We rent serving robots to cafés and small restaurants, where they go from one customer to the next and are knocked by trolleys and chairs.
We need a robot with three open trays and a turning face, with its own charging dock.

1. Quantity and price: 100 sets a year, at no more than €7,000 a set.
2. Aisles: it turns on the spot inside a 500 mm circle and is no taller than 1,250 mm.
3. Payload: 10 kg on the lowest tray and 5 kg on each of the others. Every tray takes a 220 mm plate lying flat, and a 120 mm glass anywhere on it.
4. Leaning: 100 N on the top tray's front edge, with or without dishes, must neither tip the robot nor bend the tray.
5. Driving: 1 m/s on level indoor floors. Fully loaded, it stops within 0.7 m and crosses floor strips 4 mm high.
6. Safety: it detects people, furniture and a stair going down. A standing person can reach a latching emergency stop.
7. Endurance: an 8-hour shift at 60 W average. It docks unaided and is full again in 6 hours.
8. Dock: it stands against a wall and reaches out no more than 250 mm. Our mains leads end in IEC 60320 C13, 100 to 240 V. Anything a child can touch is dead when no robot is there.
9. Face: it turns at least 100 degrees to each side.
10. Transport: robot and dock together weigh no more than 45 kg.
11. Cleaning and service: a spilled drink must not reach the electronics. The battery comes out with hand tools, with trays and upper structure left in place.
12. Maker: a small sheet-metal and machining shop that also forms and prints plastics. It has no budget for injection moulds and no certified welder.

**Design reasoning**

**What the aisle and the dishes fix**

The 500 mm circle limits everything that turns with the robot. I make the base round, 441 mm over its bumper strips, with the drive axle through its centre. The trays end 213 mm ahead of that centre, so the bumper touches first.

I plan for 30 kg of robot and 7 kg of dock. For braking I take 52 kg loaded, 2 kg more than that plan. The hard case is a tall, narrow robot that is pushed, leaned on or stopped with full trays.

**One column behind the trays**

Two side columns would carry the trays at both edges, but they would stand in the way of reaching hands. One rear column leaves three sides open, at the price of cantilevered trays.

Its core is an 80 x 40 mm aluminium extrusion. Its side walls are 3 mm, and its front and rear walls 7 mm. A 50 N side push at the head's height, 961 mm above the upper plate's underside, bends it by about 1 mm: 50 x 961³ / (3 x 69,000 x 210,000). Stiffness and cable room set the section. Steel channels tie it to an 8 mm bottom plate and a 5 mm upper plate, all with screws, since nobody can weld.

**Trays that someone leans on**

The top tray is worst. A hand on its edge presses about 20 mm inside the rim, so 100 N acts 283 mm ahead of the column's core, and 50 N of dishes 148 mm ahead. Together they make 36 N m. Each milled bracket has two M6 bolts at the top and a heel 73 mm lower that presses on the core. The bolts therefore pull with 36,000 / 73 = 490 N, or 245 N each. The thin covers carry none of it.

A bent 3 mm aluminium hat spreads the load under each formed ABS tray. The trays are 210 mm apart. At the bracket's deepest usable point, 134 mm remain above the mat below.

**Feet for a tall robot**

Two drive wheels and one caster would always touch the floor. With the axle through the robot's centre, however, nothing would support the other side, and a light push that way would tip it. I therefore use two drive wheels and four casters. The tyres stand 170 mm out, so a sideways push on the head tips the empty robot only at about 294 x 170 / 1,065 = 47 N.

Six wheels need suspension. Separately sprung drive wheels would let the column sway. Instead, both swing arms and the front casters form one rocker on pins 80 mm ahead of the axle. It pitches by 4 degrees each way but resists twisting, so the wide track steadies the column. A 4 mm strip under both tyres uses about 2.2 degrees. A spring under each arm's nose moves load from the casters to the tyres.

Leaning on the top tray gives 100 N x 113 mm = 11 N m about the pins. The springs add 92 N x 44 mm = 4 N m, while dishes at the trays' middle lie behind the pins. The robot's own weight, taken over the axle and without the rocker, resists with about 20 N m.

**Drive and stopping**

Rolling resistance of 3% takes 15 N, and accelerating at 0.5 m/s² takes 26 N. On 100 mm wheels that is 1.0 N m each. Gearless hub motors rated at 2 N m, with 5 N m peak, leave room and have no gears to wear. Each runs on two 6001 bearings. A tyre load of 90 N bends the fixed hollow shaft at the arm with 90 x 29 / 155 = 17 MPa.

Braking is held to 1.2 N m a wheel, or 48 N together. That stops 52 kg from 1 m/s in 0.54 m and needs a tyre friction of about 0.3. By estimate, the rear casters lift only at 99 N, or at 75 N with tall dishes set 30 mm forward.

**Seeing people, furniture and stairs**

A lidar looks through an infrared-clear band, 90 mm above the floor. A second lidar for the rear would add to the price, so two range sensors look back and reversing is limited to 0.2 m/s. A depth camera in the column sees the floor from about 0.3 m ahead of the casters, and so a stair. Six cliff sensors are the last guard.

The bumper strips switch after 2 mm, which stops the robot only from creeping speed. The emergency stop stands 908 mm high and opens two relays in series.

**A head that turns without winding its cables**

The head turns on a hollow spindle in two 6805 bearings, with its cables through the 16 mm bore. A servo on the axis would block that path, so it stands beside it with a 3:1 belt. Bringing a 1 kg head to 60 degrees/s in 0.2 s takes less than 0.1 N m. The servo's 0.9 N m stall torque gives 2.4 N m at the head after belt losses, and its 65 rpm gives 130 degrees/s. Steel posts end the travel at 120 degrees, beyond the controlled 115.

**A dock that stays dead**

The robot carries two flat charging strips, and the dock two sprung pads. A relay feeds the pads only while the robot presses a switch through them and at least 14 V of its battery stand on them. A coin gives no voltage. The springs push with 5.6 N, less than it takes to roll the robot away.

**Battery, water and cables**

The battery lies low, under a deck held by magnets. Its 35 cells, seven in series and five in parallel, give 25 Ah. They lie in two layers, nine across and two end to end: 9 x 21.4 = 193 mm by 2 x 70.8 = 142 mm, in a pack of 196 x 152 x 45 mm. The 36th place and the 10 mm left at the end take fuse and protection board. Four screws free the electronics shelf, and the battery then lifts out by its strap through a 158 x 228 mm hatch. A foam kerb round the hatch, a seal at the column's foot and a raised lip in the head are meant to keep spills out.

Cables to the head, camera and stop button run inside the column. The motor cables swing with the rocker, so the shelf is cut back beside them.

**Making a hundred sets**

- Plates and frames are laser-cut and, where needed, bent. Posts and sleeves are turned from bar.
- Trays, base ring and dock cap are vacuum-formed, with 3 degrees of draft on their upright walls.
- Head shells and small housings are printed in PA12, which needs no mould.
- Column covers are sawn from extrusion. Brackets, arms and neck are milled.
- Stators, magnet rings, casters, bearings, sensors, battery and charger are bought.

**Order of assembly**

The bottom plate gets its posts, pivot blocks and cliff sensors first. The hub motors and the rocker are built on the bench and pinned in. The column's core, rear casters and lidar follow, and the upper plate closes the frame. Skirt, ring, lower cover, battery, shelf and deck are next. Collars, trays and the other covers then stack upward, the head completes the robot, and the dock is built last.

**Check against the needs**

1. Price: not costed; parts and working hours have to be priced before release. Printed shells, formed trays and gearless motors serve it, while the 25 Ah pack and the scanner named below add to it.
2. Size: met, 441 mm across and 1,120 mm high.
3. Trays: plate and glass met, with 247 mm of flat length and 134 mm of height at the worst place. Payload is to be tested; 10 kg loads its bracket with 15 N m, less than leaning does.
4. Leaning: tipping met by calculation with empty trays or dishes at their middle, 15 N m against 20 N m. With dishes at the front it isn't shown: the 5 N m left hold 200 N of them only 25 mm ahead of the pins before the rear casters lift. The wider base named below must be laid out for this too. The tray's bending is to be tested.
5. Speed: met, 190 rpm gives 1 m/s. Stopping: not shown yet; by calculation it takes 0.54 m once braking starts. With all the mass that need 10 allows, 45 - 7 + 20 = 58 kg, it takes 58 / (2 x 48) = 0.60 m. That leaves 0.1 s to react, against which the scanner's delay must be checked. Strips: the rocker's travel suffices, but crossing is to be tested. From a standstill the front casters need about 133 N and the tyres grip with about 106 N at a friction of 0.6, so strips must be taken rolling and square. A robot stopped against one must back off and take it at 0.4 m/s: its 52 kg then carry 4.2 J, and lifting them all by 4 mm takes 2.0 J.
6. Stop button: met, 908 mm high. Detection: missed until the safety-rated scanner named below has its place, and then to be tested. Its level beam will see neither a stair nor a table top. At full speed both are left to the depth cameras, since the cliff sensors look down only 58 mm ahead of where the front casters touch the floor. A stop for them that doesn't hang on the computer is still to be designed.
7. Endurance: met at 60 W, 25.9 V x 25 Ah / 60 W = 10.8 h with a new battery. Lasting the shift at 80% of its capacity takes 480 / (25.9 x 0.8) = 23 Ah; a 20 Ah pack would fall short once it had aged below 93%. Charging takes 5 h at 5 A, plus the final taper and what the robot draws meanwhile. From empty that may pass 6 h, but a shift takes out only 480 / 25.9 = 18.5 Ah, which go back in 3.7 h before the taper; this is to be tested, as is docking.
8. Dock: met, 212 mm from the wall with its pads out, with a C14 inlet. The dead contacts are to be tested.
9. Face: met, 115 degrees each way.
10. Mass: met. By its volumes the set comes to about 40 kg, 3 kg over the plan, which leaves 5 kg for the wider base, tip guards and scanner. Whether these stay within it must be added up, and the finished set is still to be weighed.
11. Battery removal: met, the 152 x 196 mm pack passes the 158 x 228 mm hatch. Spills are to be tested.
12. Maker: met, with no injection moulds or welds; extrusions, springs and circuit boards are bought to drawing.

I see four weak spots. I accept only the second, and that on level floors. An empty robot falls at about 47 N pushed sideways on the head, and by estimate at about 40 N backward, or under 30 N after reversing, when the rear casters have swung inward; a loaded one falls at about 53 N forward. Neither withstands a push of 20% of its weight, so the need to stand up to trolleys and chairs is missed. At the head that takes 0.2 x 1,065 = 213 mm of support on every side, so the base must fill the 500 mm circle, with wheels further out and fixed tip guards front and rear, and trays and head must come down; how far has to be worked out. The model below has neither these changes nor the scanner yet, and isn't released until both are in it, along with the stop still to be designed under need 6 and a cure for the third weak spot. The robot has no parking brake and creeps on a ramp, so ramps must be barred on its map, and its instructions must forbid parking it there. On the level floors of need 5, a slope of 1% pulls the loaded robot with 52 x 9.81 x 0.01 = 5 N, against 15 N of rolling resistance. A bump under one tyre unloads the other. On one tyre's 24 N a stop from full speed would take 52 / (2 x 24) = 1.1 m, so this stays open until I have worked out how the rocker can keep both tyres loaded. At full speed, stopping before contact depends on the lidar and cameras, so a safety-rated scanner that stops the wheels by itself must replace the lidar; its cost may strain the price. It is larger than the 38 mm lidar and needs a free view, so the front of the base must be rearranged to let it look out past the band, sealed against spills.

design.py (build123d, millimetres) builds the pieces and their assembly, and ends with product, the parts list, where each made piece names the folder of its shop programs. Its other words: bodies: what moves as one, the first standing still; joins: how the copies of a body hold; joints: a tree, each at 0 in the pose drawn; loose: taken away before the rest moves; stops: copies that meet at the end of a range; couples: gears, screws, belts and cables; followers: pushed along until they touch; rolls: how it runs on the floor; springs: their two ends; cables: drawn only; order: each copy with the way it comes from, and how far; show: about six seconds of the product at work; along: threaded on before the wire is fixed; carries: the load of its use; yearly: how many are made in a year; spec: the ratings, loads, sizes and flows of such a product; drives: what moves each axis; tools: tool points with their payload. Part 1 of 4:

FILE: design.py
"""Tray delivery robot with its charging dock. X points to the trays' free end, Z up, from the floor under the base's centre."""
import math
from functools import cache

from build123d import *


# ---------------------------------------------------------------- base shells
CLEARANCE = 12
SKIRT_R, SKIRT_T, SKIRT_TOP = 207.5, 3, 70
SKIRT_GAP = 68  # between the halves, for the contact block and the switch panel
BAND_R, BAND_T, BAND_Z, BAND_TOP = 208, 2, 66, 97
SHELL_T = 3
FORM_DRAFT = 3  # the upright walls of formed shells lean by this angle
RING_Z, RING_KNEE, RING_TOP, RING_TOP_R = 94, 98.5, 112, 197
RING_R = BAND_R + BAND_T + SHELL_T + 0.3
RING_SCREW_R, RING_SCREW_ANGLES = 172, (30, 150, 210, 330)
HATCH_BACK, HATCH_FRONT, HATCH_HALF = -68, 90, 114  # under the deck: battery and shelf lift out through it
GASKET_W, GASKET_T = 5, 4
MAGNET_D, MAGNET_AT = 12, ((106, 70), (-86, 70))  # they hold the deck down on its gasket
SCOOP_ANGLE, SCOOP_AT, SCOOP_R, SCOOP_FLARE, SCOOP_Z = 45, 216, 28, 6, 101  # finger recess under the deck's edge, on the far side
DECK_R, DECK_T = 196, 3
DECK_TOP = RING_TOP + DECK_T
EDGE_H, EDGE_T = 8, 13
EDGE_NOTCH, EDGE_GAP, NOSE_LEAD_Y = 4, 0.5, 22  # for their leads, and between their ends
LUG_ANGLES, LUG_R, LUG_W, LUG_H = (45, 71, 109, 167), 195, 16, 22

# ---------------------------------------------------------------- base frame
PLATE_R, PLATE_Z, PLATE_T, CASTER_T = 203, CLEARANCE, 8, 4
FLOOR = PLATE_Z + PLATE_T
POST_D, POST_L, SPACER_L, POST_THREAD = 12, 46, 34, 13
POST_OUTER, POST_INNER, POST_FRONT, POST_END = (-104, 140), (-93, 43), (125, 13), (-172, 36)
STOP_POST_D, STOP_POST_L = 10, 23
FRONT_CASTER, REAR_CASTER = (139, 70), (-135, 85)  # as far out as their swivelling wheels clear the skirt
CASTER_D, CASTER_W, CASTER_TRAIL, CASTER_ROOM, CASTER_STEM = 50, 18, 18, 48, 10
CASTER_TOP = FLOOR + POST_L
UPPER_R, UPPER_T = 192, 5
UPPER_Z = CASTER_TOP + CASTER_T + SPACER_L
UPPER_TOP = UPPER_Z + UPPER_T
BAY_X, BATTERY_L, BATTERY_W, BATTERY_H, BATTERY_STOP_Y = 11, 152, 196, 45, 30
BATTERY_LEAD, STRAP = (-46, 8), (70, 20)
SHEET_T, SHEET_R = 3, 3
SHELF, SHELF_L, SHELF_W, SHELF_EAR, SHELF_POST_X, SHELF_NOTCH = 72, 154, 200, 7, 45, 24
SHELF_RELIEF = (30, 10)  # a slot, half in each side edge
SHELF_POST_L = SHELF - SHEET_T - FLOOR
PAD_L, PAD_W, PAD_T, PAD_Y = 140, 15, 6, 45
COMPUTER_AT, COMPUTER_SIZE = (-14, 58), (86, 74, 22)
DRIVER_AT, DRIVER_SIZE = (65, 33), (42, 96, 20)
RESISTOR_AT, RESISTOR_SIZE = (-52, 122), (28, 16, 14)
IMU_AT, IMU_SIZE = (67, -66), (14, 18, 9)
LIDAR_AT, LIDAR_SIZE, LIDAR_H, LIDAR_EARS = (160, 0), (38, 38, 16), 33, 6
LIDAR_SCAN = 26  # over its underside: the beam leaves midway between the upper contact and the ring
SENSOR_BACK, SENSOR_FRONT, SENSOR_W = 118, 186, 64
CLIFF_RING, CLIFF_SIZE, CLIFF_WINDOW = ((179, 0), (190, 61), (190, 119), (179, 180), (190, -119), (190, -61)), (12, 20, 12), 10  # radius and bearing
REAR_SENSOR_ANGLE, REAR_SENSOR_SIZE, REAR_SEAT, REAR_LENS, REAR_LENS_PITCH = 168, (14, 20, 10), (38, 20), 2, 5
REAR_GAP, REAR_GASKET, REAR_APERTURE = 0.8, (12, 16, 1), 3.4  # from the sensor's face to the band, and the foam that fills it
REAR_SENSOR_R, REAR_SENSOR_Z = BAND_R - REAR_GAP - REAR_SENSOR_SIZE[2], (SKIRT_TOP + RING_Z) / 2  # its back; it looks out midway between skirt and ring
EAR_T, EAR = 3, 4  # mounting ears of bought units: thickness, and hole from the body
BOARD_T, BOARD_AT, BOARD_L, BOARD_W, BOARD_HOLE, STANDOFF_L = 1.6, (-3, -56), 122, 78, 4, 8
BOARD_PLUGS = {"battery": (-43, 39), "driver": (27, 39), "switch": (-52, 8), "charge": (-18, -8), "stop": (3, -1), "servo": (44, 3), "computer": (-19, -34), "head": (-4, -34),
               "driver bus": (8, -34), "rear sensors": (19.5, -34), "right edge": (29, -34), "left edge": (37.5, -34), "front sensors": (47, -34), "nose edge": (54, -5)}
BOARD_Z = SHELF - SHEET_T + STANDOFF_L
SENSOR_Z = CASTER_TOP + CASTER_T

# ---------------------------------------------------------------- drive wheels and suspension
WHEEL_D, WHEEL_Y, TYRE_W = 100, 170, 38
AXLE_Z = WHEEL_D / 2
WELL_HALF, WELL_Y = 48, 143
WHEEL_BEARING = (12, 28, 8)  # 6001-2RS
PRESS, SLIP, GLUE = 0.01, 0.03, 0.1
HUB_D, HUB_BORE, HUB_IN, HUB_OUT, HUB_FLOOR = 88, 76, -19, 25, 18
COVER_T, COVER_SPIGOT, COVER_PCD, COVER_SCREWS = 4, 2, 82, 6
INNER_BEARING_Z, OUTER_BEARING_Z, BEARING_BOSS = -22, 14, 34
STATOR_D, STATOR_BORE, STACK_FROM, STACK_TO, WINDING, SLOTS, AIR_GAP, POLES = 66, 16, -8, 10, 4, 18, 0.5, 20
SHAFT_END, SHAFT_BORE, SHAFT_COLLAR, SHAFT_FLAT, SHAFT_FLAT_TO, LEAD_HOLE, LEAD_Z = -50, 6.5, 19, 0.7, -29, 4, -10.75
KEY_W, KEY_L, KEY_DEPTH = 5, 14, 3  # DIN 6885 A
WAVE_D, WAVE_H, AXLE_SPACER_D, AXLE_SPACER_BORE = 17, 1, 16, 12.2
HALL_SIZE, HALL_L = (1.8, 1.8), 8
# Both swing arms and the plate that ties their noses are one rocker, with the drive wheels behind its pivots and the front casters ahead, so that the tyres take their share of the payload.
# It can pitch but not twist: both tyres stay on the floor, and their track steadies the column. A side push on the head moves nothing under 34 N empty and 54 N loaded.
# The body leans on the pivots. Because they lie high, braking takes a quarter of its force off the tyres' load, and the loaded robot's rear casters stay down to 99 N.
PIVOT_X, PIVOT_Z, ARM_Y, ARM_W, ARM_H, ARM_TAIL, ARM_NOSE, NOSE_T, SWING = 80, 88, 131, 22, 24, 24, 132, 14, 4
ROCKER_T, ROCKER_SCREW_X, ROCKER_ROOM = 6, (106, 124), 49
ROCKER_EDGE, ROCKER_BOSS, BRIDGE_W, BRIDGE_HALF = 9, 18, 18, 38
NOSE_Z = CASTER_TOP + ROCKER_T
PIN_D, PIN_HEAD, PIN_HEAD_T, BUSH_D, BUSH_L, BUSH_FLANGE, BUSH_FLANGE_T = 10, 14, 3, 12, 10, 18, 1
CLIP_D, CLIP_GROOVE, CLIP_T = 16, 8, 1  # DIN 6799 size 8
BLOCK_L, BLOCK_W, BLOCK_FLOOR, BLOCK_SCREW_X, BLOCK_SCREW_Y, BLOCK_THREAD = 28, 44, 38, 8.5, 17, 12
BLOCK_H, BLOCK_GAP = UPPER_Z - FLOOR, ARM_W + 2 * BUSH_FLANGE_T + 0.4
CLAMP_X, SLIT = -16, 1.5
SPRING_X, SPRING_L = ROCKER_SCREW_X[1], CASTER_TOP - FLOOR
SPRING_D, SPRING_WIRE, SPRING_FREE, SPRING_COILS = 14.5, 1.6, 61, 10  # 46 N under the arm's nose: each tyre carries about 60 N empty and 90 N loaded
BUFFER_D, BUFFER_L, BUFFER_STUD = 20, 12, 5
SWING_SIN, SWING_COS = math.sin(math.radians(SWING)), math.cos(math.radians(SWING))
DROOP_X = PIVOT_X + BUFFER_D / 2 - ((PIVOT_Z - FLOOR - BUFFER_L) * SWING_COS - (PIVOT_Z - AXLE_Z + ARM_H / 2)) / SWING_SIN
BUMP_X = PIVOT_X + BUFFER_D / 2 - (UPPER_Z - BUFFER_L - PIVOT_Z) * SWING_COS / SWING_SIN

# ---------------------------------------------------------------- charging contacts
CONTACT_X, CONTACT_Z, CONTACT_W, CONTACT_H = 213, (42, 76), 60, 20
DOCK_PAD_L, DOCK_STEM = 14, (52, 15)  # each of the dock's contacts is a pad on a thinner stem
CONTACT_T, CONTACT_LEG, STUD_Y, STUD_L, NOSE_POCKET = 1, 5, 18, 15, (47, 11)
# Each nut clamps metal only: strip, brass sleeve, ring terminal and conical washer. The sleeve stands proud of the plastic round it, and carries the current.
LIMITER_D, LIMITER_L, NOSE_WALL, CONE_WASHER = 7, 6, 5.8, (7, 3.2, 0.6)  # DIN 6796
PANEL_SCREW, PANEL_WALL, PANEL_LIP, SWITCH_Z = (192, 20), 4, 10, 46

# ---------------------------------------------------------------- column and trays
COLUMN_X, COLUMN_L, COLUMN_W, COLUMN_R, COLUMN_TOP = -130, 110, 76, 16, 996
COVER_WALL, SPIGOT, PLAY, COVER_PLAY, COVER_GAP = 2, 3, 0.2, 0.3, 0.6
PRINT_PLAY = 0.5  # across a seat in a printed piece
FOOT_FLARE, FOOT_KNEE, FOOT_TOP = 15, 130, 145
SEAL_Z, SEAL_T, SEAL_W, SEAL_SQUEEZE = 136, 4, 6, 1.5
BASE_CAMERA_Z, BASE_CAMERA_SIZE, BASE_CAMERA_TILT, BASE_CAMERA_SEAT = 280, (14, 30, 8), 20, 4.5  # in the column's front face
HOLDER_W, HOLDER_H, HOLDER_PROUD, HOLDER_SCREW, HOLDER_SINK, HOLDER_HOLE = 40, 44, 0.5, 17, 2, 18
TRAY_Z, TRAY_PITCH = 410, 210
TRAYS = [TRAY_Z + k * TRAY_PITCH for k in range(3)]
COLLAR_H, COLLAR_PROUD, COLLAR_ABOVE = 35, 2, 3
COLLAR_WALL = 7
TRAY_BACK, TRAY_CENTRE, TRAY_W, TRAY_CORNER = -65, 38, 350, 14
TRAY_SIDE, TRAY_H, TRAY_RIM, TRAY_DISH, MAT_T = 29, 36, 10, 9, 3
TRAY_SLOPE = 5
PAN_LIP, HAT_HALF, HAT_INSET, HAT_WINDOW = 6, 24, 26, (55, 85, 70)
TRAY_SCREWS = [(x, side * y) for x, y in ((-20, 130), (150, 50), (-20, 50)) for side in (1, -1)]
PAN_SCREWS = [(50, 0), (160, 0)]
BRACKET_W, GUSSET_DROP, GUSSET_TIP = 36, 98, 10
BRACKET_BOLT, SEAT_BACK, SEAT_SCREWS, HEEL = (9, -14), -48, ((-39, 10), (-18, 10)), (-93, -81)
SPINE_L, SPINE_W, SPINE_SIDE, SPINE_FRONT, SPINE_R = 80, 40, 3, 7, 3
PORT, PORT_BOSS, PORT_THREAD = (22, 14), 11, 20
TRUNK_Z, TRUNK_HOLE, CLIP_AT = 88, 25, (24, 950)
SHOE_L, SHOE_T, SHOE_REACH, SHOE_BOLT_X, SHOE_BOLT_Z, SHOE_SCREW = 62, 4, 40, 9, (40, 84), (22, 33.5)
SLEEVE_D, SLEEVE_L = 10, SPINE_W - 0.1
CAP_T = 10  # the column ends in a separate cap
CAP_HOLE, CAP_HOLE_X, CAP_THREAD = 20, 10, 8.5
CAP_BREAK = 0.3  # on its lower edge, at the seam
SPINE_TOP = COLUMN_TOP - CAP_T
STOP_Z, STOP_OUT, STOP_HOLE, STOP_LEAD_Z, STOP_LEAD_HOLE = 888, 22, 16.5, 860, 20  # the stop button stands upright in a pod on the far side
POD_L, POD_H, POD_WALL, POD_SCREW, RIVET_NUT = 38, 44, 3, (26, 874), (6, 10)
COVER_LOW_L = TRAY_Z + COLLAR_ABOVE - COLLAR_H - UPPER_TOP - COVER_GAP
COVER_MID_L = TRAY_PITCH - COLLAR_H - COVER_GAP
COVER_TOP_L = SPINE_TOP - TRAYS[-1] - COLLAR_ABOVE - COVER_GAP

# ---------------------------------------------------------------- neck and pan drive
NECK_X, NECK_L, NECK_W, NECK_R, NECK_Z, NECK_TOP = -100, 66, 84, 18, 970, 1009
NECK_SKIRT_X, NECK_SLOT, NECK_SCREWS = -24, (-30, 22, 20), ((-2, 27), (12, 32))
PAN_X, PAN_RANGE, PAN_STOP, HEAD_ANGLE = -57, 115, 120, -110
TABLE_R, TABLE_T, TABLE_SLOT, PAN_POST_R = 58, 5, (-50, -18, 18), 31
TABLE_TOP = NECK_TOP + TABLE_T
HOUSING_Z = TABLE_TOP + POST_L
PAN_BEARING = (25, 37, 7)  # 6805-2RS
HOUSING_D, HOUSING_H, HOUSING_FLANGE, HOUSING_FLANGE_T, HOUSING_STEP = 46, 22, 76, 6, 33
PAN_STOP_R, STRIKER_ANGLE, STRIKER_D, HOME_ANGLE, HOME_PITCH = 32, 45, 7, 90, 0.5
STRIKER_H, HOME_L, HOME_GAP = 4, 25, 0.5  # the home sensor is screwed up to this gap under the striker's head, and locked; IEC 60947-5-2
SPINDLE_BORE, SPINDLE_STEP, SPINDLE_FLANGE, SPINDLE_PCD, SPINDLE_PILOT, SPINDLE_FLAT = 16, 28.5, 50, 39, 24, 0.5
BELT_PITCH, BELT_W, BELT_T, SMALL_TEETH, LARGE_TEETH, BELT_SPAN = 2, 6, 0.8, 20, 60, 43.1  # GT2, 170 long
SERVO_SIZE, SERVO_OFFSET, SERVO_SHAFT, SERVO_FLAT = (34, 20, 26), 7.5, 6, 0.5
SERVO_SLIDE, SERVO_SLOT = (-3, 1), 3.6  # in its slots, to fit and tension the belt
PULLEY_Z, PULLEY_H = TABLE_TOP + SERVO_SIZE[2] + 1, 10
PULLEY_SCREW_Z, SMALL_SCREW_Z = PULLEY_H + 4, PULLEY_H + 3
LARGE_HUB, SMALL_HUB = (36, HOUSING_Z - PULLEY_Z - PULLEY_H - 1), (14, 6)

# ---------------------------------------------------------------- head: X forward, from its centre
HEAD_Z, HEAD_W, HEAD_H, HEAD_EDGE = 1065, 262, 110, 35
HEAD_D, HEAD_CORNER, HEAD_WALL = 196, 50, 2.5
VISOR_H, VISOR_T, VISOR_WRAP = 13, 2, 53
EYE_D, EYE_RING, EYE_CORE, EYE_PROUD = 30, (24, 18), 13, 2
EYE_L, EYE_LENS_L, EYE_STEP = 20, 8, (27.5, 12)
HEAD_BOSS, HEAD_BOSS_D, BOSS_FLOOR, FRAME_Z = (52, 84), 11, 3, 25
BOSS_HOLE = 3.8  # for M3: the two sintered shells' bosses differ by up to 0.6 across the diagonal
FRAME_BACK, FRAME_FRONT, FRAME_W, FRAME_DROP = -64, 66, 192, -20
CAMERA_Y, DEPTH_CAMERA_SIZE, COLOUR_CAMERA_SIZE = 59, (16, 52, 24), (16, 26, 24)
HEAD_HUB_AT, HEAD_HUB_SIZE = (0, 58), (60, 36, 12)
GRILLE_Y, SPEAKER_D, SPEAKER_H, MIC_H = 80, 30, 12, 6
EYE_BOARD, EYE_BOARD_HOLE, EYE_STANDOFF_L = (48, 32), 20, 12
FRAME_LEAD, KEY_HOLE = (44, 38, 20), (-48, 16)

# ---------------------------------------------------------------- dock: from the floor under its centre
DOCK_X, DOCK_L, DOCK_W, DOCK_R, DOCK_Z, DOCK_TOP = 330, 168, 278, 25, 12, 484
DOCK_CAP_H, DOCK_CAP_INSET, DOCK_CAP_LIP = 25, 19, 3
DOCK_FOOT_H, DOCK_BASE_T, DOCK_FEET, WALL_FEET = 8, 8, (66, 110), ((40, 50), (440, 50))  # the last, by height and y, bear on the wall
DOCK_FRAME_W, DOCK_FRAME_TOP, DOCK_FRAME_FOOT, DOCK_FRAME_SCREWS = 140, 470, 20, ((32, 50), (62, 50))
DOCK_SEAM, DOCK_SCREW_Y, DOCK_SCREW_Z = 0.5, 12, (50, 140, 440)
CHARGER_Z, CHARGER_SIZE, CHARGER_STUD, CHARGER_FLANGE = 290, (190, 85, 50), (102, 30), 2
INLET_AT, INLET_SIZE, INLET_PITCH, EARTH_AT = (25, 60), (27.5, 31), 40, (-20, 95)  # fused IEC 60320 C14 in the far side wall
INLET_BRACKET_W, INLET_BRACKET_TOP, INLET_FOOT, INLET_FOOT_SCREW = 60, 86, 106, (18, 116)
BEZEL_W, BEZEL_H, BEZEL_R, BEZEL_T, BEZEL_FRAME, BEZEL_RECESS = 86, 80, 8, 2, 7, 8
BEZEL_BODY, BEZEL_ROOM, BEZEL_BACK, BEZEL_SCREW = (78, 74), (68, 58), -33, (24, 33)
BEZEL_FIX, SEAT_SIZE = (-55, 20), (20, 60)
BEZEL_Z = sum(CONTACT_Z) / 2
BEZEL_FLOOR = BEZEL_Z - BEZEL_BODY[1] / 2
PLUNGER_STOP, PLUNGER_L, PLUNGER_TRAVEL, PLUNGER_SPRING_Y, PLUNGER_POCKET = -75, 26, 3, 20, 11
PLUNGER_X = PLUNGER_STOP + PLUNGER_TRAVEL  # the docked robot holds it at the middle of its stroke
DOCK_SPRING_D, DOCK_SPRING_WIRE, DOCK_SPRING_FREE, DOCK_SPRING_COILS, BACK_T = 8, 0.6, 33, 9, 3.5  # both push with 5.6 N, less than it takes to roll the robot
DOCK_SPRING_X = PLUNGER_X + PLUNGER_L - PLUNGER_POCKET
DOCK_BOARD, DOCK_BOARD_AT = (64, 44), (-30, 150)  # on the frame, under the charger
DOCK_PLUGS = {"charger": (-8, 14), "contacts": (-17, -14), "switch": (20, -9), "light": (20, 9)}
LIGHT_X, LIGHT_Z, LIGHT_L, LIGHT_H, LIGHT_T, LIGHT_FRAME = 3, 441, 98, 6, 3, 4
LIGHT_DEPTH, LIGHT_SCREWS, LIGHT_BOARD = 10, ((46, 10), (-46, -10)), (110, 30)

# ---------------------------------------------------------------- threads: pitch, clearance hole, countersunk head
PITCH = {3: 0.5, 4: 0.7, 5: 0.8, 6: 1}
CLEAR = {3: 3.4, 4: 4.5, 5: 5.5, 6: 6.6, 10: 10.5}
SUNK = 2.24  # ISO 10642 head, times d
MILL_R = 4.5  # inside corners of the tray brackets
LEAD_IN = 0.4
POINT = math.tan(math.radians(59))

UP, DOWN, AHEAD, BACK, LEFT, RIGHT = (0, 0, 1), (0, 0, -1), (1, 0, 0), (-1, 0, 0), (0, 1, 0), (0, -1, 0)
STANDS, HANGS = (Align.CENTER, Align.CENTER, Align.MIN), (Align.CENTER, Align.CENTER, Align.MAX)
SIDES = (1, -1)


# ================================================================ patterns and features
def four(x, y):
    return [(x, y), (-x, y), (-x, -y), (x, -y)]


def both(*places):
    return [(x, side * y) for x, y in places for side in SIDES]


def polar(r, angles):
    return [(r * math.cos(math.radians(a)), r * math.sin(math.radians(a))) for a in angles]


def circle_of(d, count, first=0):
    return polar(d / 2, [first + 360 * k / count for k in range(count)])


def shifted(places, dx, dy=0):
    return [(x + dx, y + dy) for x, y in places]


def on(z, places):
    return [(x, y, z) for x, y in places]


def at(point, way=UP, x=None):
    """The place at a point whose Z points that way."""
    return Plane(point, x_dir=x or (LEFT if abs(way[0]) > 0.9 else AHEAD), z_dir=way).location


def level(z):
    return Plane.XY.offset(z)


def ears(size, centre=(0, 0)):
    """The two screw holes of a bought unit, beyond the ends of its longer side."""
    reach = max(size[:2]) / 2 + EAR
    return shifted([(side * reach, 0) if size[0] > size[1] else (0, side * reach) for side in SIDES], *centre)


def block(x0, x1, y0, y1, z0, z1, mode=Mode.ADD):
    with Locations(((x0 + x1) / 2, (y0 + y1) / 2, (z0 + z1) / 2)):
        Box(abs(x1 - x0), abs(y1 - y0), abs(z1 - z0), mode=mode)


def bosses(points, way, d, height):
    with Locations(*[at(p, way) for p in points]):
        Cylinder(d / 2, height, align=STANDS)


def holes(points, way, d, depth):
    """Plain holes into the face that looks that way."""
    with Locations(*[at(p, way) for p in points]):
        Cylinder(d / 2, depth, align=HANGS, mode=Mode.SUBTRACT)


def core_depth(m, depth):
    return depth + 3 * PITCH[m]


def tapped(points, way, m, depth):
    """Blind threads, drilled three pitches deeper."""
    core = m - PITCH[m]
    holes(points, way, m, depth)
    holes(points, way, core, core_depth(m, depth))
    with Locations(*[at(p, way) * Pos(0, 0, -core_depth(m, depth)) for p in points]):
        Cone(0, core / 2, core / 2 / POINT, align=HANGS, mode=Mode.SUBTRACT)


def sunk(points, way, m, depth):
    """Clearance holes for countersunk screws."""
    holes(points, way, CLEAR[m], depth)
    with Locations(*[at(p, way) for p in points]):
        Cone(0, SUNK * m / 2, SUNK * m / 2, align=HANGS, mode=Mode.SUBTRACT)


def outline(plane, points, radius=0):
    with BuildSketch(plane) as sketch:
        Polygon(*points, align=None)
        if radius:
            fillet(sketch.vertices(), radius)
    return sketch.sketch


def rounded(plane, length, width, radius, centre=(0, 0)):
    with BuildSketch(plane) as sketch:
        with Locations(centre):
            RectangleRounded(length, width, radius)
    return sketch.sketch


def turned(*points):
    """Half a section about Z, as (diameter, z)."""
    return outline(Plane.XZ, [(d / 2, z) for d, z in points])


def strip(plane, path, thickness, radius):
    """The section of bent sheet along its middle line, with that inside radius."""
    path = [Vector(*p) for p in path]
    ways = [(b - a).normalized() for a, b in zip(path, path[1:])]
    lefts = [Vector(-w.Y, w.X) for w in ways]
    mitres = [lefts[0], *((a + b) / (1 + a.dot(b)) for a, b in zip(lefts, lefts[1:])), lefts[-1]]
    faces = {side: [p + m * (side * thickness / 2) for p, m in zip(path, mitres)] for side in SIDES}
    with BuildSketch(plane) as sketch:
        Polygon(*faces[-1], *faces[1][::-1], align=None)
        for k in range(1, len(path) - 1):
            for side in SIDES:
                inside = side * ways[k - 1].cross(ways[k]).Z > 0
                fillet(sketch.vertices().sort_by_distance(faces[side][k])[0], radius + thickness * (not inside))
    return sketch.sketch


def column_section(z, grow=0.0):
    return rounded(level(z), COLUMN_L + 2 * grow, COLUMN_W + 2 * grow, COLUMN_R + grow)


def tray_section(z, inset=0.0):
    """The D of the trays, drawn in by inset."""
    half, back = TRAY_W / 2 - inset, TRAY_BACK + inset
    with BuildSketch(level(z)) as sketch:
        with BuildLine():
            Polyline((TRAY_CENTRE, half), (back, half), (back, -half), (TRAY_CENTRE, -half))
            ThreePointArc((TRAY_CENTRE, -half), (TRAY_CENTRE + half, 0), (TRAY_CENTRE, half))
        make_face()
        fillet(sketch.vertices().group_by(Axis.X)[0], max(TRAY_CORNER - inset, 4))
    return sketch.sketch


def dock_section(z, inset=0.0):
    return rounded(level(z), DOCK_L - 2 * inset, DOCK_W - 2 * inset, DOCK_R - inset * 0.8 if inset > SHELL_T + 1 else DOCK_R - inset)


def lean(height):
    """What a formed wall of that height draws in by its draft."""
    return height * math.tan(math.radians(FORM_DRAFT))


def mitre(angle):
    """How far a formed shell's inside corner lies from the outside one, along a wall that turns by that angle."""
    return SHELL_T * math.tan(math.radians(angle) / 2)


# ---------------------------------------------------------------- hole patterns that two pieces share
POSTS = both(POST_OUTER, POST_INNER, POST_FRONT, POST_END)
TALL_POSTS, END_POSTS = POSTS[:6], POSTS[6:]
CASTERS = [FRONT_CASTER, *both(REAR_CASTER), both(FRONT_CASTER)[1]]
BLOCK_SCREWS = both((PIVOT_X, ARM_Y - BLOCK_SCREW_Y), (PIVOT_X, ARM_Y + BLOCK_SCREW_Y))
BLOCK_TOPS = [(side * BLOCK_SCREW_X, BLOCK_SCREW_Y) for side in SIDES]
BLOCK_TOP_SCREWS = both(*shifted(BLOCK_TOPS, PIVOT_X, ARM_Y))
ROCKER_SCREWS = [(x, side * ARM_Y) for side in SIDES for x in ROCKER_SCREW_X]
SPRINGS, DROOP_STOPS, BUMP_STOPS = (both((x, ARM_Y)) for x in (SPRING_X, DROOP_X, BUMP_X))
BATTERY_STOPS = shifted(four((BATTERY_L + STOP_POST_D + 1) / 2, BATTERY_STOP_Y), BAY_X)
SHELF_POSTS = shifted(four(SHELF_POST_X, (BATTERY_W + POST_D + 1) / 2), BAY_X)
PLATE_SCREWS = POSTS + BLOCK_SCREWS + SPRINGS + BATTERY_STOPS + SHELF_POSTS
(SCOOP,) = polar(SCOOP_AT, [SCOOP_ANGLE])
MAGNETS = both(*MAGNET_AT)
CAP_THREADS = shifted(both(*NECK_SCREWS), NECK_X - COLUMN_X)
PORTS = shifted(four(*PORT), COLUMN_X)
SHOE_SCREWS = shifted(four(*SHOE_SCREW), COLUMN_X)
SHOE_BOLTS = [(side * SHOE_BOLT_X, z) for z in SHOE_BOLT_Z for side in SIDES]
LUG_TURNS = [side * a for side in SIDES for a in LUG_ANGLES]
LUGS = polar(LUG_R, LUG_TURNS)
PANEL_SCREWS = four(*PANEL_SCREW)
CLIFFS = [polar(r, [a])[0] for r, a in CLIFF_RING]
CLIFF_SCREWS = [p for centre, (_, a) in zip(CLIFFS, CLIFF_RING) for p in shifted(polar(CLIFF_SIZE[1] / 2 + EAR, (a + 90, a - 90)), *centre)]
REAR_TURNS = [side * REAR_SENSOR_ANGLE for side in SIDES]
REAR_LENSES = both((0, REAR_LENS_PITCH / 2))
RESISTOR_SCREWS = ears(RESISTOR_SIZE, RESISTOR_AT)
SHELF_SCREWS = ears(COMPUTER_SIZE, COMPUTER_AT) + ears(DRIVER_SIZE, DRIVER_AT) + ears(IMU_SIZE, IMU_AT)
LIDAR_SCREWS = both((0, LIDAR_SIZE[1] / 2 + EAR + 1))
SENSOR_SCREWS = shifted(LIDAR_SCREWS, *LIDAR_AT)
HOLDER_SCREWS = [BASE_CAMERA_Z + side * HOLDER_SCREW for side in SIDES]
POD_SCREWS = [(side * POD_SCREW[0], COLUMN_W / 2, POD_SCREW[1]) for side in SIDES]
BOARD_HOLES = four(BOARD_L / 2 - BOARD_HOLE, BOARD_W / 2 - BOARD_HOLE)
RING_SCREWS = polar(RING_SCREW_R, RING_SCREW_ANGLES)
COVER_HOLES = circle_of(COVER_PCD, COVER_SCREWS)
PAN_POSTS = polar(PAN_POST_R, (45, 135, 225, 315))
TABLE_SCREWS = shifted(both(*NECK_SCREWS), NECK_X - PAN_X)
SERVO_SCREWS = both((BELT_SPAN - SERVO_OFFSET, SERVO_SIZE[1] / 2 + EAR))
PAN_STOP_ANGLE = PAN_STOP + 2 * math.degrees(math.asin((STOP_POST_D + STRIKER_D) / 4 / PAN_STOP_R))
PAN_STOPS = polar(PAN_STOP_R, [STRIKER_ANGLE + side * PAN_STOP_ANGLE for side in SIDES])
HOME = polar(PAN_STOP_R, [HOME_ANGLE])
STRIKER = polar(PAN_STOP_R, [STRIKER_ANGLE])
SPINDLE_HOLES = circle_of(SPINDLE_PCD, 4)
HEAD_BOSSES = four(*HEAD_BOSS)
CAMERA_SCREWS = [(side * CAMERA_Y + y, 0) for side, size in zip(SIDES, (DEPTH_CAMERA_SIZE, COLOUR_CAMERA_SIZE)) for _, y in ears(size)]
STUDS = [(side * STUD_Y, z) for z in CONTACT_Z for side in SIDES]
DOCK_SCREWS = [(side * DOCK_SCREW_Y, z) for z in DOCK_SCREW_Z for side in SIDES]
CHARGER_STUDS = [(y, CHARGER_Z + z) for z, y in four(*CHARGER_STUD)]
INLET_SCREWS = [(INLET_AT[0] + side * INLET_PITCH / 2, INLET_AT[1]) for side in SIDES]
INLET_FOOT_SCREWS = [(INLET_AT[0] + side * INLET_FOOT_SCREW[0], INLET_FOOT_SCREW[1]) for side in SIDES]
BACK_SCREWS = shifted(four(*BEZEL_SCREW), 0, BEZEL_Z)
DOCK_BOARD_HOLES = four(DOCK_BOARD[0] / 2 - BOARD_HOLE, DOCK_BOARD[1] / 2 - BOARD_HOLE)
DOCK_STANDOFFS = shifted(DOCK_BOARD_HOLES, *DOCK_BOARD_AT)


# ================================================================ base shells
SKIRT_SPAN = 180 - 2 * math.degrees(math.asin(SKIRT_GAP / 2 / (SKIRT_R - SKIRT_T)))
BAND_SEAM, BAND_NOTCH = 0.5, CONTACT_W / 2 + 1
EDGE_Z, NOSE_SPAN = BEZEL_Z, 180 - SKIRT_SPAN - 2 * math.degrees(EDGE_GAP / SKIRT_R)


def skirt_arc(start, span, r, z, width, height, mode=Mode.ADD):
    """A rectangle from that radius outward, and about that height, swept round the base."""
    with BuildSketch(Plane.XZ.rotated((0, 0, start))) as sketch:
        with Locations((r + width / 2, z)):
            Rectangle(width, height)
    revolve(sketch.sketch, Axis.Z, span, mode=mode)


def make_skirt():
    """The left half; the right one is the same piece. A notch at each end passes the bumper strip's lead."""
    start, notch = 90 - SKIRT_SPAN / 2, math.degrees(EDGE_NOTCH / SKIRT_R)
    with BuildPart() as part:
        skirt_arc(start, SKIRT_SPAN, SKIRT_R - SKIRT_T, (SKIRT_TOP + CLEARANCE) / 2, SKIRT_T, SKIRT_TOP - CLEARANCE)
        for end in (start, start + SKIRT_SPAN):
            skirt_arc(end - notch, 2 * notch, SKIRT_R - 2 * SKIRT_T, EDGE_Z, 3 * SKIRT_T, EDGE_NOTCH, Mode.SUBTRACT)
    return part.part


def safety_edge(bearing, span):
    """A rubber switching edge; it switches when pressed in by 2 mm, and gives 3 to 5 more before anything hard touches."""
    with BuildPart() as part:
        skirt_arc(bearing - span / 2, span, SKIRT_R, EDGE_Z, EDGE_T, EDGE_H)
        fillet([e for e in part.edges().filter_by(GeomType.CIRCLE) if e.radius > SKIRT_R + 1], EDGE_H / 2 - 0.5)
    return part.part


def make_bumper_strip():
    """Stuck on a half of the skirt."""
    return safety_edge(90, SKIRT_SPAN)


def make_nose_strip():
    """Stuck on the contact block, it carries the edge on across the front."""
    return safety_edge(0, NOSE_SPAN)


def make_skirt_lug():
    """Bonded inside the skirt."""
    with BuildPart() as part:
        block(LUG_R - 6, SKIRT_R, -LUG_W / 2, LUG_W / 2, 0, 9)
        block(SKIRT_R - SKIRT_T - 4, SKIRT_R, -LUG_W / 2, LUG_W / 2, 0, LUG_H)
        Cylinder(SKIRT_R - SKIRT_T, LUG_H, align=STANDS, mode=Mode.INTERSECT)
        holes([(LUG_R, 0, 0)], DOWN, 5, 9)
    return part.part


def make_band():
    """The infrared-clear window of lidar and rear sensors, bonded into the ring and notched round the contact block; its seam lies at the rear."""
    with BuildPart() as part:
        with Locations((0, 0, BAND_Z)):
            Cylinder(BAND_R + BAND_T, BAND_TOP - BAND_Z, align=STANDS)
            Cylinder(BAND_R, BAND_TOP - BAND_Z, align=STANDS, mode=Mode.SUBTRACT)
        block(0, RING_R, -BAND_NOTCH, BAND_NOTCH, BAND_Z, CONTACT_Z[1] + CONTACT_H / 2 + 0.5, Mode.SUBTRACT)
        block(-RING_R, 0, -BAND_SEAM / 2, BAND_SEAM / 2, BAND_Z, BAND_TOP, Mode.SUBTRACT)
    return part.part


def make_sensor_seat():
    """Bonded inside the band, it holds a rear sensor's face 0.8 from it.."""
    with BuildPart() as part:
        extrude(rounded(across(REAR_SENSOR_R + EAR_T), *REAR_SEAT, 3, (0, REAR_SENSOR_Z)), REAR_SENSOR_SIZE[2])
        Cylinder(BAND_R, BAND_TOP, align=STANDS, mode=Mode.INTERSECT)
        extrude(rounded(across(REAR_SENSOR_R), REAR_SENSOR_SIZE[1] + PRINT_PLAY, REAR_SENSOR_SIZE[0] + PRINT_PLAY, 2, (0, REAR_SENSOR_Z)), 2 * REAR_SENSOR_SIZE[2], mode=Mode.SUBTRACT)
        holes([(BAND_R, y, REAR_SENSOR_Z) for _, y in ears(REAR_SENSOR_SIZE)], AHEAD, 2.3, REAR_SENSOR_SIZE[2])
    return part.part


def make_sensor_gasket():
    """Black foam, squeezed by a fifth between a rear sensor and the band."""
    with BuildPart() as part:
        extrude(rounded(level(0), *REAR_GASKET[:2], 2), REAR_GASKET[2])
        holes(on(0, REAR_LENSES), DOWN, REAR_APERTURE, REAR_GASKET[2])
    return part.part


def ring_body(inside=False):
    """The chamfered ring as a solid, or the room under it, which is the forming tool."""
    slope = math.degrees(math.atan2(RING_TOP - RING_KNEE, RING_R - RING_TOP_R))
    wall, below = SHELL_T * inside, 10 * inside
    knee = RING_KNEE - mitre(90 - slope) * inside
    with BuildPart() as part:
        revolve(outline(Plane.XZ, [(0, RING_Z - below), (RING_R - wall + lean(below), RING_Z - below), (RING_R - wall - lean(knee - RING_Z), knee),
                                   (RING_TOP_R - mitre(slope) * inside, RING_TOP - wall), (0, RING_TOP - wall)]), Axis.Z)
        fillet(part.edges().filter_by(GeomType.CIRCLE).sort_by(Axis.Z)[1:], 6 - wall)
        floor = SCOOP_R + mitre(math.degrees(math.atan2(RING_TOP - SCOOP_Z, SCOOP_FLARE))) * inside
        with Locations((*SCOOP, SCOOP_Z - wall)):
            Cone(floor, floor + 2 * SCOOP_FLARE, 2 * (RING_TOP - SCOOP_Z), align=STANDS, mode=Mode.SUBTRACT)
    return part.part


def hatch(z, grow=0.0):
    return rounded(level(z), HATCH_FRONT - HATCH_BACK + 2 * grow, 2 * (HATCH_HALF + grow), 6 + grow, ((HATCH_FRONT + HATCH_BACK) / 2, 0))


def round_column(z, reach):
    """The column's section with clearance, drawn out by reach toward the front (+) or the rear (-)."""
    return rounded(level(z), COLUMN_L + abs(reach) + 1, COLUMN_W + 1, COLUMN_R + 0.5, (COLUMN_X + reach / 2, 0))


def ring_opening(z):
    with BuildSketch() as sketch:
        add(hatch(0, GASKET_W + 1))
        add(round_column(0, 40))
    return sketch.sketch.moved(Pos(0, 0, z))


def make_base_ring():
    with BuildPart() as part:
        add(ring_body())
        add(ring_body(inside=True), mode=Mode.SUBTRACT)
        extrude(ring_opening(RING_TOP), SHELL_T, dir=DOWN, mode=Mode.SUBTRACT)
        holes(on(RING_TOP, MAGNETS), UP, MAGNET_D + 1, SHELL_T)
        sunk(on(RING_TOP, RING_SCREWS), UP, 3, SHELL_T)
    return part.part


def make_deck():
    """The service lid; its notch, open to the rear, lies under the column's foot."""
    with BuildPart() as part:
        Cylinder(DECK_R, DECK_T, align=STANDS)
        extrude(round_column(0, -40), DECK_T, mode=Mode.SUBTRACT)
    return part.part


def make_hatch_gasket():
    """A kerb of soft foam on the upper plate."""
    with BuildPart() as part:
        extrude(hatch(0, GASKET_W), GASKET_T)
        extrude(hatch(0), GASKET_T, mode=Mode.SUBTRACT)
    return part.part


def make_contact():
    """A charging strip, folded round its nose; its face lies on x = 0 and looks along +X."""
    with BuildPart() as part:
        extrude(strip(Plane.XZ, CONTACT_PATH, CONTACT_T, CONTACT_T), CONTACT_W / 2, both=True)
        holes([(0, side * STUD_Y, 0) for side in SIDES], AHEAD, 3, CONTACT_T)
    return part.part


CONTACT_PATH = [(x, z * (CONTACT_H - CONTACT_T) / 2) for x, z in ((-CONTACT_LEG, 1), (-CONTACT_T / 2, 1), (-CONTACT_T / 2, -1), (-CONTACT_LEG, -1))]


def nose(length):
    """The insulating nose behind a charging strip whose face lies on x = 0."""
    with BuildPart() as part:
        block(-CONTACT_LEG - 0.5, -CONTACT_T, -CONTACT_W / 2, CONTACT_W / 2, CONTACT_T + 0.3 - CONTACT_H / 2, CONTACT_H / 2 - CONTACT_T - 0.3)
        chamfer(part.edges().filter_by(Axis.Y).group_by(Axis.X)[-1], 1)
        block(-length, -CONTACT_LEG - 0.5, -CONTACT_W / 2, CONTACT_W / 2, -CONTACT_H / 2, CONTACT_H / 2)
    return part.part


def nose_room(face, way, length):
    """Pockets for the nuts and ring terminals behind both strips, and the holes of the studs' sleeves."""
    half_w, half_h = (size / 2 for size in NOSE_POCKET)
    for z in CONTACT_Z:
        block(face - way * (CONTACT_T + NOSE_WALL), face - way * length, -half_w, half_w, z - half_h, z + half_h, Mode.SUBTRACT)
    holes([(face, y, z) for y, z in STUDS], (way, 0, 0), LIMITER_D, CONTACT_T + NOSE_WALL)


def skirt_panel(top):
    """A filler between the skirt's halves, with a foot on the bottom plate.."""
    half = SKIRT_GAP / 2 - 0.3
    with BuildPart() as part:
        block(PANEL_SCREW[0] - 6, SKIRT_R, -half, half, CLEARANCE, top)
        Cylinder(SKIRT_R - 0.1, top, align=STANDS, mode=Mode.INTERSECT)
        Cylinder(SKIRT_R - PANEL_WALL, FLOOR, align=STANDS, mode=Mode.SUBTRACT)
        with Locations((0, 0, FLOOR + 9)):
            Cylinder(SKIRT_R - PANEL_WALL, top, align=STANDS, mode=Mode.SUBTRACT)
        holes(on(FLOOR, both(PANEL_SCREW)), DOWN, 5, 9)
    return part.part


def make_contact_block():
    lip = math.degrees(math.asin((SKIRT_GAP / 2 + PANEL_LIP) / SKIRT_R))
    with BuildPart() as part:
        add(skirt_panel(CONTACT_Z[1] + CONTACT_H / 2))
        skirt_arc(-lip, 2 * lip, SKIRT_R - SKIRT_T - 3.3, CONTACT_Z[0], 3, CONTACT_H)  # it backs the skirt's front ends
        for side in SIDES:  # ribs that pass a knock on to the sensor plate
            block(SENSOR_FRONT + 0.4, SKIRT_R - PANEL_WALL - 2, side * (CONTACT_W / 2 - 3), side * (CONTACT_W / 2 + 3), CASTER_TOP - 8, SENSOR_Z + 1)
        with Locations(*[(CONTACT_X, 0, z) for z in CONTACT_Z]):
            add(nose(CONTACT_X - SKIRT_R + 7))
        nose_room(CONTACT_X, 1, 25)
        holes([(SKIRT_R, NOSE_LEAD_Y, EDGE_Z)], AHEAD, EDGE_NOTCH, 2 * PANEL_WALL)
    return part.part


def make_switch_panel():
    """At the rear, with the main switch in a flat-bottomed recess.."""
    with BuildPart() as part:
        add(skirt_panel(SKIRT_TOP))
        block(SKIRT_R - 8, SKIRT_R - 2, -17, 17, SWITCH_Z - 14, SWITCH_Z + 14)
        block(SKIRT_R - 6, SKIRT_R, -14, 14, SWITCH_Z - 11, SWITCH_Z + 11, Mode.SUBTRACT)
        block(SKIRT_R - 8, SKIRT_R, -9.6, 9.6, SWITCH_Z - 6.45, SWITCH_Z + 6.45, Mode.SUBTRACT)  # KCD1 rocker cut-out
    return part.part


# ================================================================ column
def make_column_foot():
    """A trim that lies on the deck and follows the ring's chamfer at the rear; it slides up the cover to free the deck."""
    with BuildPart() as part:
        loft([column_section(RING_KNEE, FOOT_FLARE), column_section(FOOT_KNEE, FOOT_FLARE), column_section(FOOT_TOP, 2)], ruled=True)
        fillet(part.edges().filter_by_position(Axis.Z, FOOT_KNEE - 0.1, FOOT_KNEE + 0.1), 6)
        loft([column_section(RING_KNEE, FOOT_FLARE - 3), column_section(FOOT_KNEE - 1.5, FOOT_FLARE - 3), column_section(SEAL_Z, SEAL_W - SEAL_SQUEEZE + PRINT_PLAY)],
             ruled=True, mode=Mode.SUBTRACT)
        extrude(column_section(SEAL_Z, PRINT_PLAY), FOOT_TOP - SEAL_Z, mode=Mode.SUBTRACT)
        with Locations((-COLUMN_X, 0, 0)):
            Cylinder(DECK_R + 0.5, DECK_TOP, align=STANDS, mode=Mode.SUBTRACT)
            with Locations((0, 0, RING_KNEE)):
                Cone(RING_R + 0.8, RING_TOP_R + 0.8, RING_TOP - RING_KNEE, align=STANDS, mode=Mode.SUBTRACT)
    return part.part

def make_foot_seal():
    """Foam, stuck under the foot's neck and squeezed by a quarter on the cover: what runs down the column stays outside.."""
    with BuildPart() as part:
        extrude(column_section(0, SEAL_W - SEAL_SQUEEZE), SEAL_T)
        extrude(column_section(0, -SEAL_SQUEEZE), SEAL_T, mode=Mode.SUBTRACT)
    return part.part


def cover_tube(length):
    with BuildPart() as part:
        extrude(column_section(0), length)
        extrude(column_section(0, -COVER_WALL), length, mode=Mode.SUBTRACT)
    return part.part


def heel_window(length):
    """Where a bracket's heel passes through the cover under it: the window's middle, width and height."""
    return length + COVER_GAP + COLLAR_H - COLLAR_ABOVE + sum(HEEL) / 2, BRACKET_W + 5, HEEL[1] - HEEL[0] + 4


def tray_cover(length):
    z, width, height = heel_window(length)
    with BuildPart() as part:
        add(cover_tube(length))
        extrude(rounded(Plane.YZ, width, height, 3, (0, z)), COLUMN_L, mode=Mode.SUBTRACT)
    return part.part


def camera_window():
    return rounded(Plane.YZ, HOLDER_W + 2 * PRINT_PLAY, HOLDER_H + 2 * PRINT_PLAY, 3 + PRINT_PLAY, (0, BASE_CAMERA_Z - UPPER_TOP))


def make_lower_cover():
    with BuildPart() as part:
        add(tray_cover(COVER_LOW_L))
        extrude(camera_window(), COLUMN_L, mode=Mode.SUBTRACT)
    return part.part


CAMERA_SEAT = Location((SPINE_L / 2 + BASE_CAMERA_SEAT, 0, BASE_CAMERA_Z), (0, 90 + BASE_CAMERA_TILT, 0))
HOLDER_FACE = COLUMN_L / 2 + HOLDER_PROUD


def make_camera_holder():
    """Screwed to the spine through the cover's window, it tilts the base camera at the floor ahead."""
    with BuildPart() as part:
        extrude(rounded(across(SPINE_L / 2), HOLDER_W, HOLDER_H, 3, (0, BASE_CAMERA_Z)), HOLDER_FACE - SPINE_L / 2)
        bosses([(SPINE_L / 2, 0, BASE_CAMERA_Z)], BACK, HOLDER_HOLE - PRINT_PLAY, SPINE_FRONT + 1)
        with Locations(CAMERA_SEAT):
            Box(BASE_CAMERA_SIZE[0] + PRINT_PLAY, BASE_CAMERA_SIZE[1] + PRINT_PLAY, HOLDER_W, align=STANDS, mode=Mode.SUBTRACT)
        holes([(SPINE_L / 2 + 2 * BASE_CAMERA_SEAT, 0, BASE_CAMERA_Z)], AHEAD, HOLDER_HOLE - 3.5, SPINE_W)
        for d, depth in ((CLEAR[3], HOLDER_FACE - SPINE_L / 2), (6.5, HOLDER_SINK)):
            holes([(HOLDER_FACE, 0, z) for z in HOLDER_SCREWS], AHEAD, d, depth)
    return part.part


def make_middle_cover():
    return tray_cover(COVER_MID_L)


TOP_COVER_HOLES = [(d, [(x, y, z - TRAYS[-1] - COLLAR_ABOVE) for x, y, z in places]) for d, places in ((STOP_LEAD_HOLE, [(0, COLUMN_W / 2, STOP_LEAD_Z)]), (RIVET_NUT[0], POD_SCREWS))]


def make_top_cover():
    with BuildPart() as part:
        add(cover_tube(COVER_TOP_L))
        for d, places in TOP_COVER_HOLES:
            holes(places, LEFT, d, COVER_WALL)
    return part.part


def pod_section(z, inset=0.0):
    half, wall, middle = POD_L / 2 - inset, COLUMN_W / 2, COLUMN_W / 2 + STOP_OUT
    with BuildSketch(level(z)) as sketch:
        with BuildLine():
            Polyline((half, middle), (half, wall), (-half, wall), (-half, middle))
            ThreePointArc((-half, middle), (0, middle + half), (half, middle))
        make_face()
    return sketch.sketch


def make_stop_pod():
    """Open toward the cover. A hand strikes the button downward, inside the wheels, and doesn't rock the robot.."""
    with BuildPart() as part:
        extrude(pod_section(STOP_Z), POD_H, dir=DOWN)
        extrude(rounded(Plane.XZ.offset(-COLUMN_W / 2), 2 * POD_SCREW[0] + 14, 20, 5, (0, POD_SCREW[1])), POD_WALL, dir=LEFT)
        extrude(pod_section(STOP_Z - POD_WALL, POD_WALL), POD_H - 2 * POD_WALL, dir=DOWN, mode=Mode.SUBTRACT)
        holes([(0, COLUMN_W / 2 + STOP_OUT, STOP_Z)], UP, STOP_HOLE, POD_WALL)
        holes(POD_SCREWS, RIGHT, CLEAR[4], POD_WALL)
    return part.part


def collar_room(z):
    """The collar's opening; a pad at the front bears on the spine."""
    with BuildSketch(level(z)) as sketch:
        RectangleRounded(COLUMN_L + 2 * (COLLAR_PROUD - COLLAR_WALL), COLUMN_W + 2 * (COLLAR_PROUD - COLLAR_WALL), 9)
        with Locations((COLUMN_L / 2, 0)):
            Rectangle(COLUMN_L - SPINE_L, COLUMN_W, mode=Mode.SUBTRACT)
        fillet(sketch.vertices().group_by(Axis.X)[-1], 9)
    return sketch.sketch


COLLAR_BOLT_Z = COLLAR_H - COLLAR_ABOVE + BRACKET_BOLT[1]


def make_collar():
    with BuildPart() as part:
        extrude(column_section(-SPIGOT, -COVER_WALL - COVER_PLAY), COLLAR_H + 2 * SPIGOT)
        chamfer(part.edges().group_by(Axis.Z)[0] + part.edges().group_by(Axis.Z)[-1], 0.5)
        extrude(column_section(0, COLLAR_PROUD), COLLAR_H)
        extrude(collar_room(-SPIGOT), COLLAR_H + 2 * SPIGOT, mode=Mode.SUBTRACT)
        holes([(COLUMN_L / 2 + COLLAR_PROUD, side * BRACKET_BOLT[0], COLLAR_BOLT_Z) for side in SIDES], AHEAD, CLEAR[6], COLUMN_L / 2)
    return part.part


def make_column_cap():
    with BuildPart() as part:
        extrude(column_section(0), CAP_T)
        chamfer(part.edges().group_by(Axis.Z)[-1], 0.5)
        chamfer(part.edges().group_by(Axis.Z)[0], CAP_BREAK)
        extrude(column_section(-SPIGOT, -COVER_WALL - COVER_PLAY), SPIGOT)
        chamfer(part.edges().group_by(Axis.Z)[0], 0.5)
        extrude(cap_seat(0), -SPIGOT, mode=Mode.SUBTRACT)
        sunk(on(CAP_T, four(*PORT)), UP, 6, CAP_T)
        holes([(CAP_HOLE_X, 0, CAP_T)], UP, CAP_HOLE, CAP_T)
        lead_in([(CAP_HOLE_X, 0, CAP_T), (CAP_HOLE_X, 0, 0)], (UP, DOWN), CAP_HOLE)
        tapped(on(CAP_T, CAP_THREADS), UP, 4, CAP_THREAD)
    return part.part


def cap_seat(z):
    return rounded(level(z), SPINE_L + 2 * COVER_PLAY, SPINE_W + 2 * COVER_PLAY, SPINE_R + COVER_PLAY)


def neck_room(z):
    """The neck's seat on the column's front corner, open to the rear."""
    with BuildSketch(level(z)) as sketch:
        with Locations((COLUMN_X - NECK_X, 0)):
            RectangleRounded(COLUMN_L + 2 * COVER_GAP, COLUMN_W + 2 * COVER_GAP, COLUMN_R + COVER_GAP)
        with Locations((NECK_SKIRT_X, 0)):
            Rectangle(NECK_L, 2 * NECK_W, align=(Align.MAX, Align.CENTER))
    return sketch.sketch


def slot(z, start, end, width, y=0.0):
    with BuildSketch(level(z)) as sketch:
        with Locations(((start + end) / 2, y)):
            SlotOverall(end - start, width)
    return sketch.sketch


def make_neck():
    """z = 0 is its seat on the cap."""
    top, bottom = NECK_TOP - COLUMN_TOP, NECK_Z - COLUMN_TOP
    with BuildPart() as part:
        extrude(rounded(level(bottom), NECK_L, NECK_W, NECK_R), top - bottom)
        extrude(neck_room(0), bottom, mode=Mode.SUBTRACT)
        extrude(slot(0, *NECK_SLOT), top, mode=Mode.SUBTRACT)
        holes(on(top, both(*NECK_SCREWS)), UP, CLEAR[4], top)
    return part.part


# ================================================================ trays: z = 0 is the rim's top
SEAT_Z = SHELL_T - TRAY_H
HAT_TOP = -TRAY_DISH - SHELL_T
SEAT_HOLES = both(*SEAT_SCREWS)


def bracket_section():
    collar, spine, wall, under = COLUMN_X + COLUMN_L / 2 + COLLAR_PROUD, COLUMN_X + SPINE_L / 2, TRAY_BACK - 0.5, -TRAY_H - 0.5
    roots = [(collar, HEEL[1]), (collar, HEEL[0]), (SEAT_BACK - 4, under), (wall, under)]
    with BuildSketch(Plane.XZ) as sketch:
        Polygon((collar, -1), roots[0], (spine, HEEL[1]), (spine, HEEL[0]), roots[1], (collar, -GUSSET_DROP), (collar + 2, -GUSSET_DROP),
                (GUSSET_TIP, under), (GUSSET_TIP, SEAT_Z), (SEAT_BACK, SEAT_Z), roots[2], roots[3], (wall, -1), align=None)
        fillet([sketch.vertices().sort_by_distance((*root, 0))[0] for root in roots], MILL_R)
    return sketch.sketch


def make_tray_bracket():
    """Bolted through the collar into the spine; its heel bears on the spine through the cover."""
    with BuildPart() as part:
        extrude(bracket_section(), BRACKET_W / 2, both=True)
        sunk([(TRAY_BACK - 0.5, side * BRACKET_BOLT[0], BRACKET_BOLT[1]) for side in SIDES], AHEAD, 6, 10)
        tapped(on(SEAT_Z, SEAT_HOLES), UP, 5, 11)
    return part.part


def tray_body(inside=False):
    """The tray's top shell as a solid, or the room under it, which is the forming tool."""
    wall, below = SHELL_T * inside, 10 * inside
    slope = math.degrees(math.atan2(TRAY_DISH, TRAY_SLOPE))
    rim, floor = TRAY_RIM - mitre(slope) * inside, TRAY_RIM + TRAY_SLOPE - mitre(slope) * inside
    with BuildPart() as part:
        loft([tray_section(-TRAY_SIDE - below, wall - lean(below)), tray_section(-wall, wall + lean(TRAY_SIDE - wall))], ruled=True)
        fillet(part.edges().group_by(Axis.Z)[-1], 4.5 - wall)
        loft([tray_section(-TRAY_DISH - wall, floor), tray_section(-wall, rim)], ruled=True, mode=Mode.SUBTRACT)
    return part.part


def make_tray():
    with BuildPart() as part:
        add(tray_body())
        add(tray_body(inside=True), mode=Mode.SUBTRACT)
        sunk(on(-TRAY_DISH, TRAY_SCREWS), UP, 3, SHELL_T)
    return part.part


def pan_body(inside=False):
    """The tray's underside as a solid, or the room in it, which is the forming tool."""
    wall, above, chamfer_h = SHELL_T * inside, 10 * inside, TRAY_H - TRAY_SIDE
    edge = SHELL_T + 0.8
    with BuildPart() as part:
        loft([tray_section(wall - TRAY_H, edge + chamfer_h + mitre(45) * inside), tray_section(mitre(45) * inside - TRAY_SIDE, edge + wall),
              tray_section(PAN_LIP + above - TRAY_SIDE, edge + wall - lean(PAN_LIP + above))], ruled=True)
    return part.part


def pan_window(z):
    return rounded(level(z), GUSSET_TIP - SEAT_BACK + 7, BRACKET_W + 6, 4, ((GUSSET_TIP + SEAT_BACK - 1) / 2, 0))


def make_tray_pan():
    with BuildPart() as part:
        add(pan_body())
        add(pan_body(inside=True), mode=Mode.SUBTRACT)
        extrude(pan_window(-TRAY_H), 2 * SHELL_T, mode=Mode.SUBTRACT)
        holes(on(-TRAY_H, PAN_SCREWS), DOWN, CLEAR[3], SHELL_T)
    return part.part


def make_tray_mat():
    with BuildPart() as part:
        extrude(tray_section(0, TRAY_RIM + TRAY_SLOPE + 0.5), MAT_T)
    return part.part


# ================================================================ head
def head_body(inset=0.0):
    with BuildPart() as part:
        extrude(head_section(inset - HEAD_H / 2, inset), HEAD_H - 2 * inset)
        fillet(part.edges().group_by(Axis.Z)[0] + part.edges().group_by(Axis.Z)[-1], HEAD_EDGE - inset)
    return part.part


def head_section(z, inset=0.0):
    return rounded(level(z), HEAD_D - 2 * inset, HEAD_W - 2 * inset, HEAD_CORNER - inset)


def visor_section(z, start, wrap, outer=0.0, inner=VISOR_T):
    """The left half of the visor, from y = start round the head's corner by the angle wrap."""
    cx, cy = HEAD_D / 2 - HEAD_CORNER, HEAD_W / 2 - HEAD_CORNER
    with BuildSketch(level(z)) as sketch:
        with BuildLine():
            arcs = [CenterArc((cx, cy), HEAD_CORNER - inset, 0, wrap) for inset in (outer, inner)]
            Polyline(arcs[0] @ 0, (HEAD_D / 2 - outer, start), (HEAD_D / 2 - inner, start), arcs[1] @ 0)
            Line(arcs[0] @ 1, arcs[1] @ 1)
        make_face()
    return sketch.sketch


VISOR_START = EYE_D / 2 + 0.3
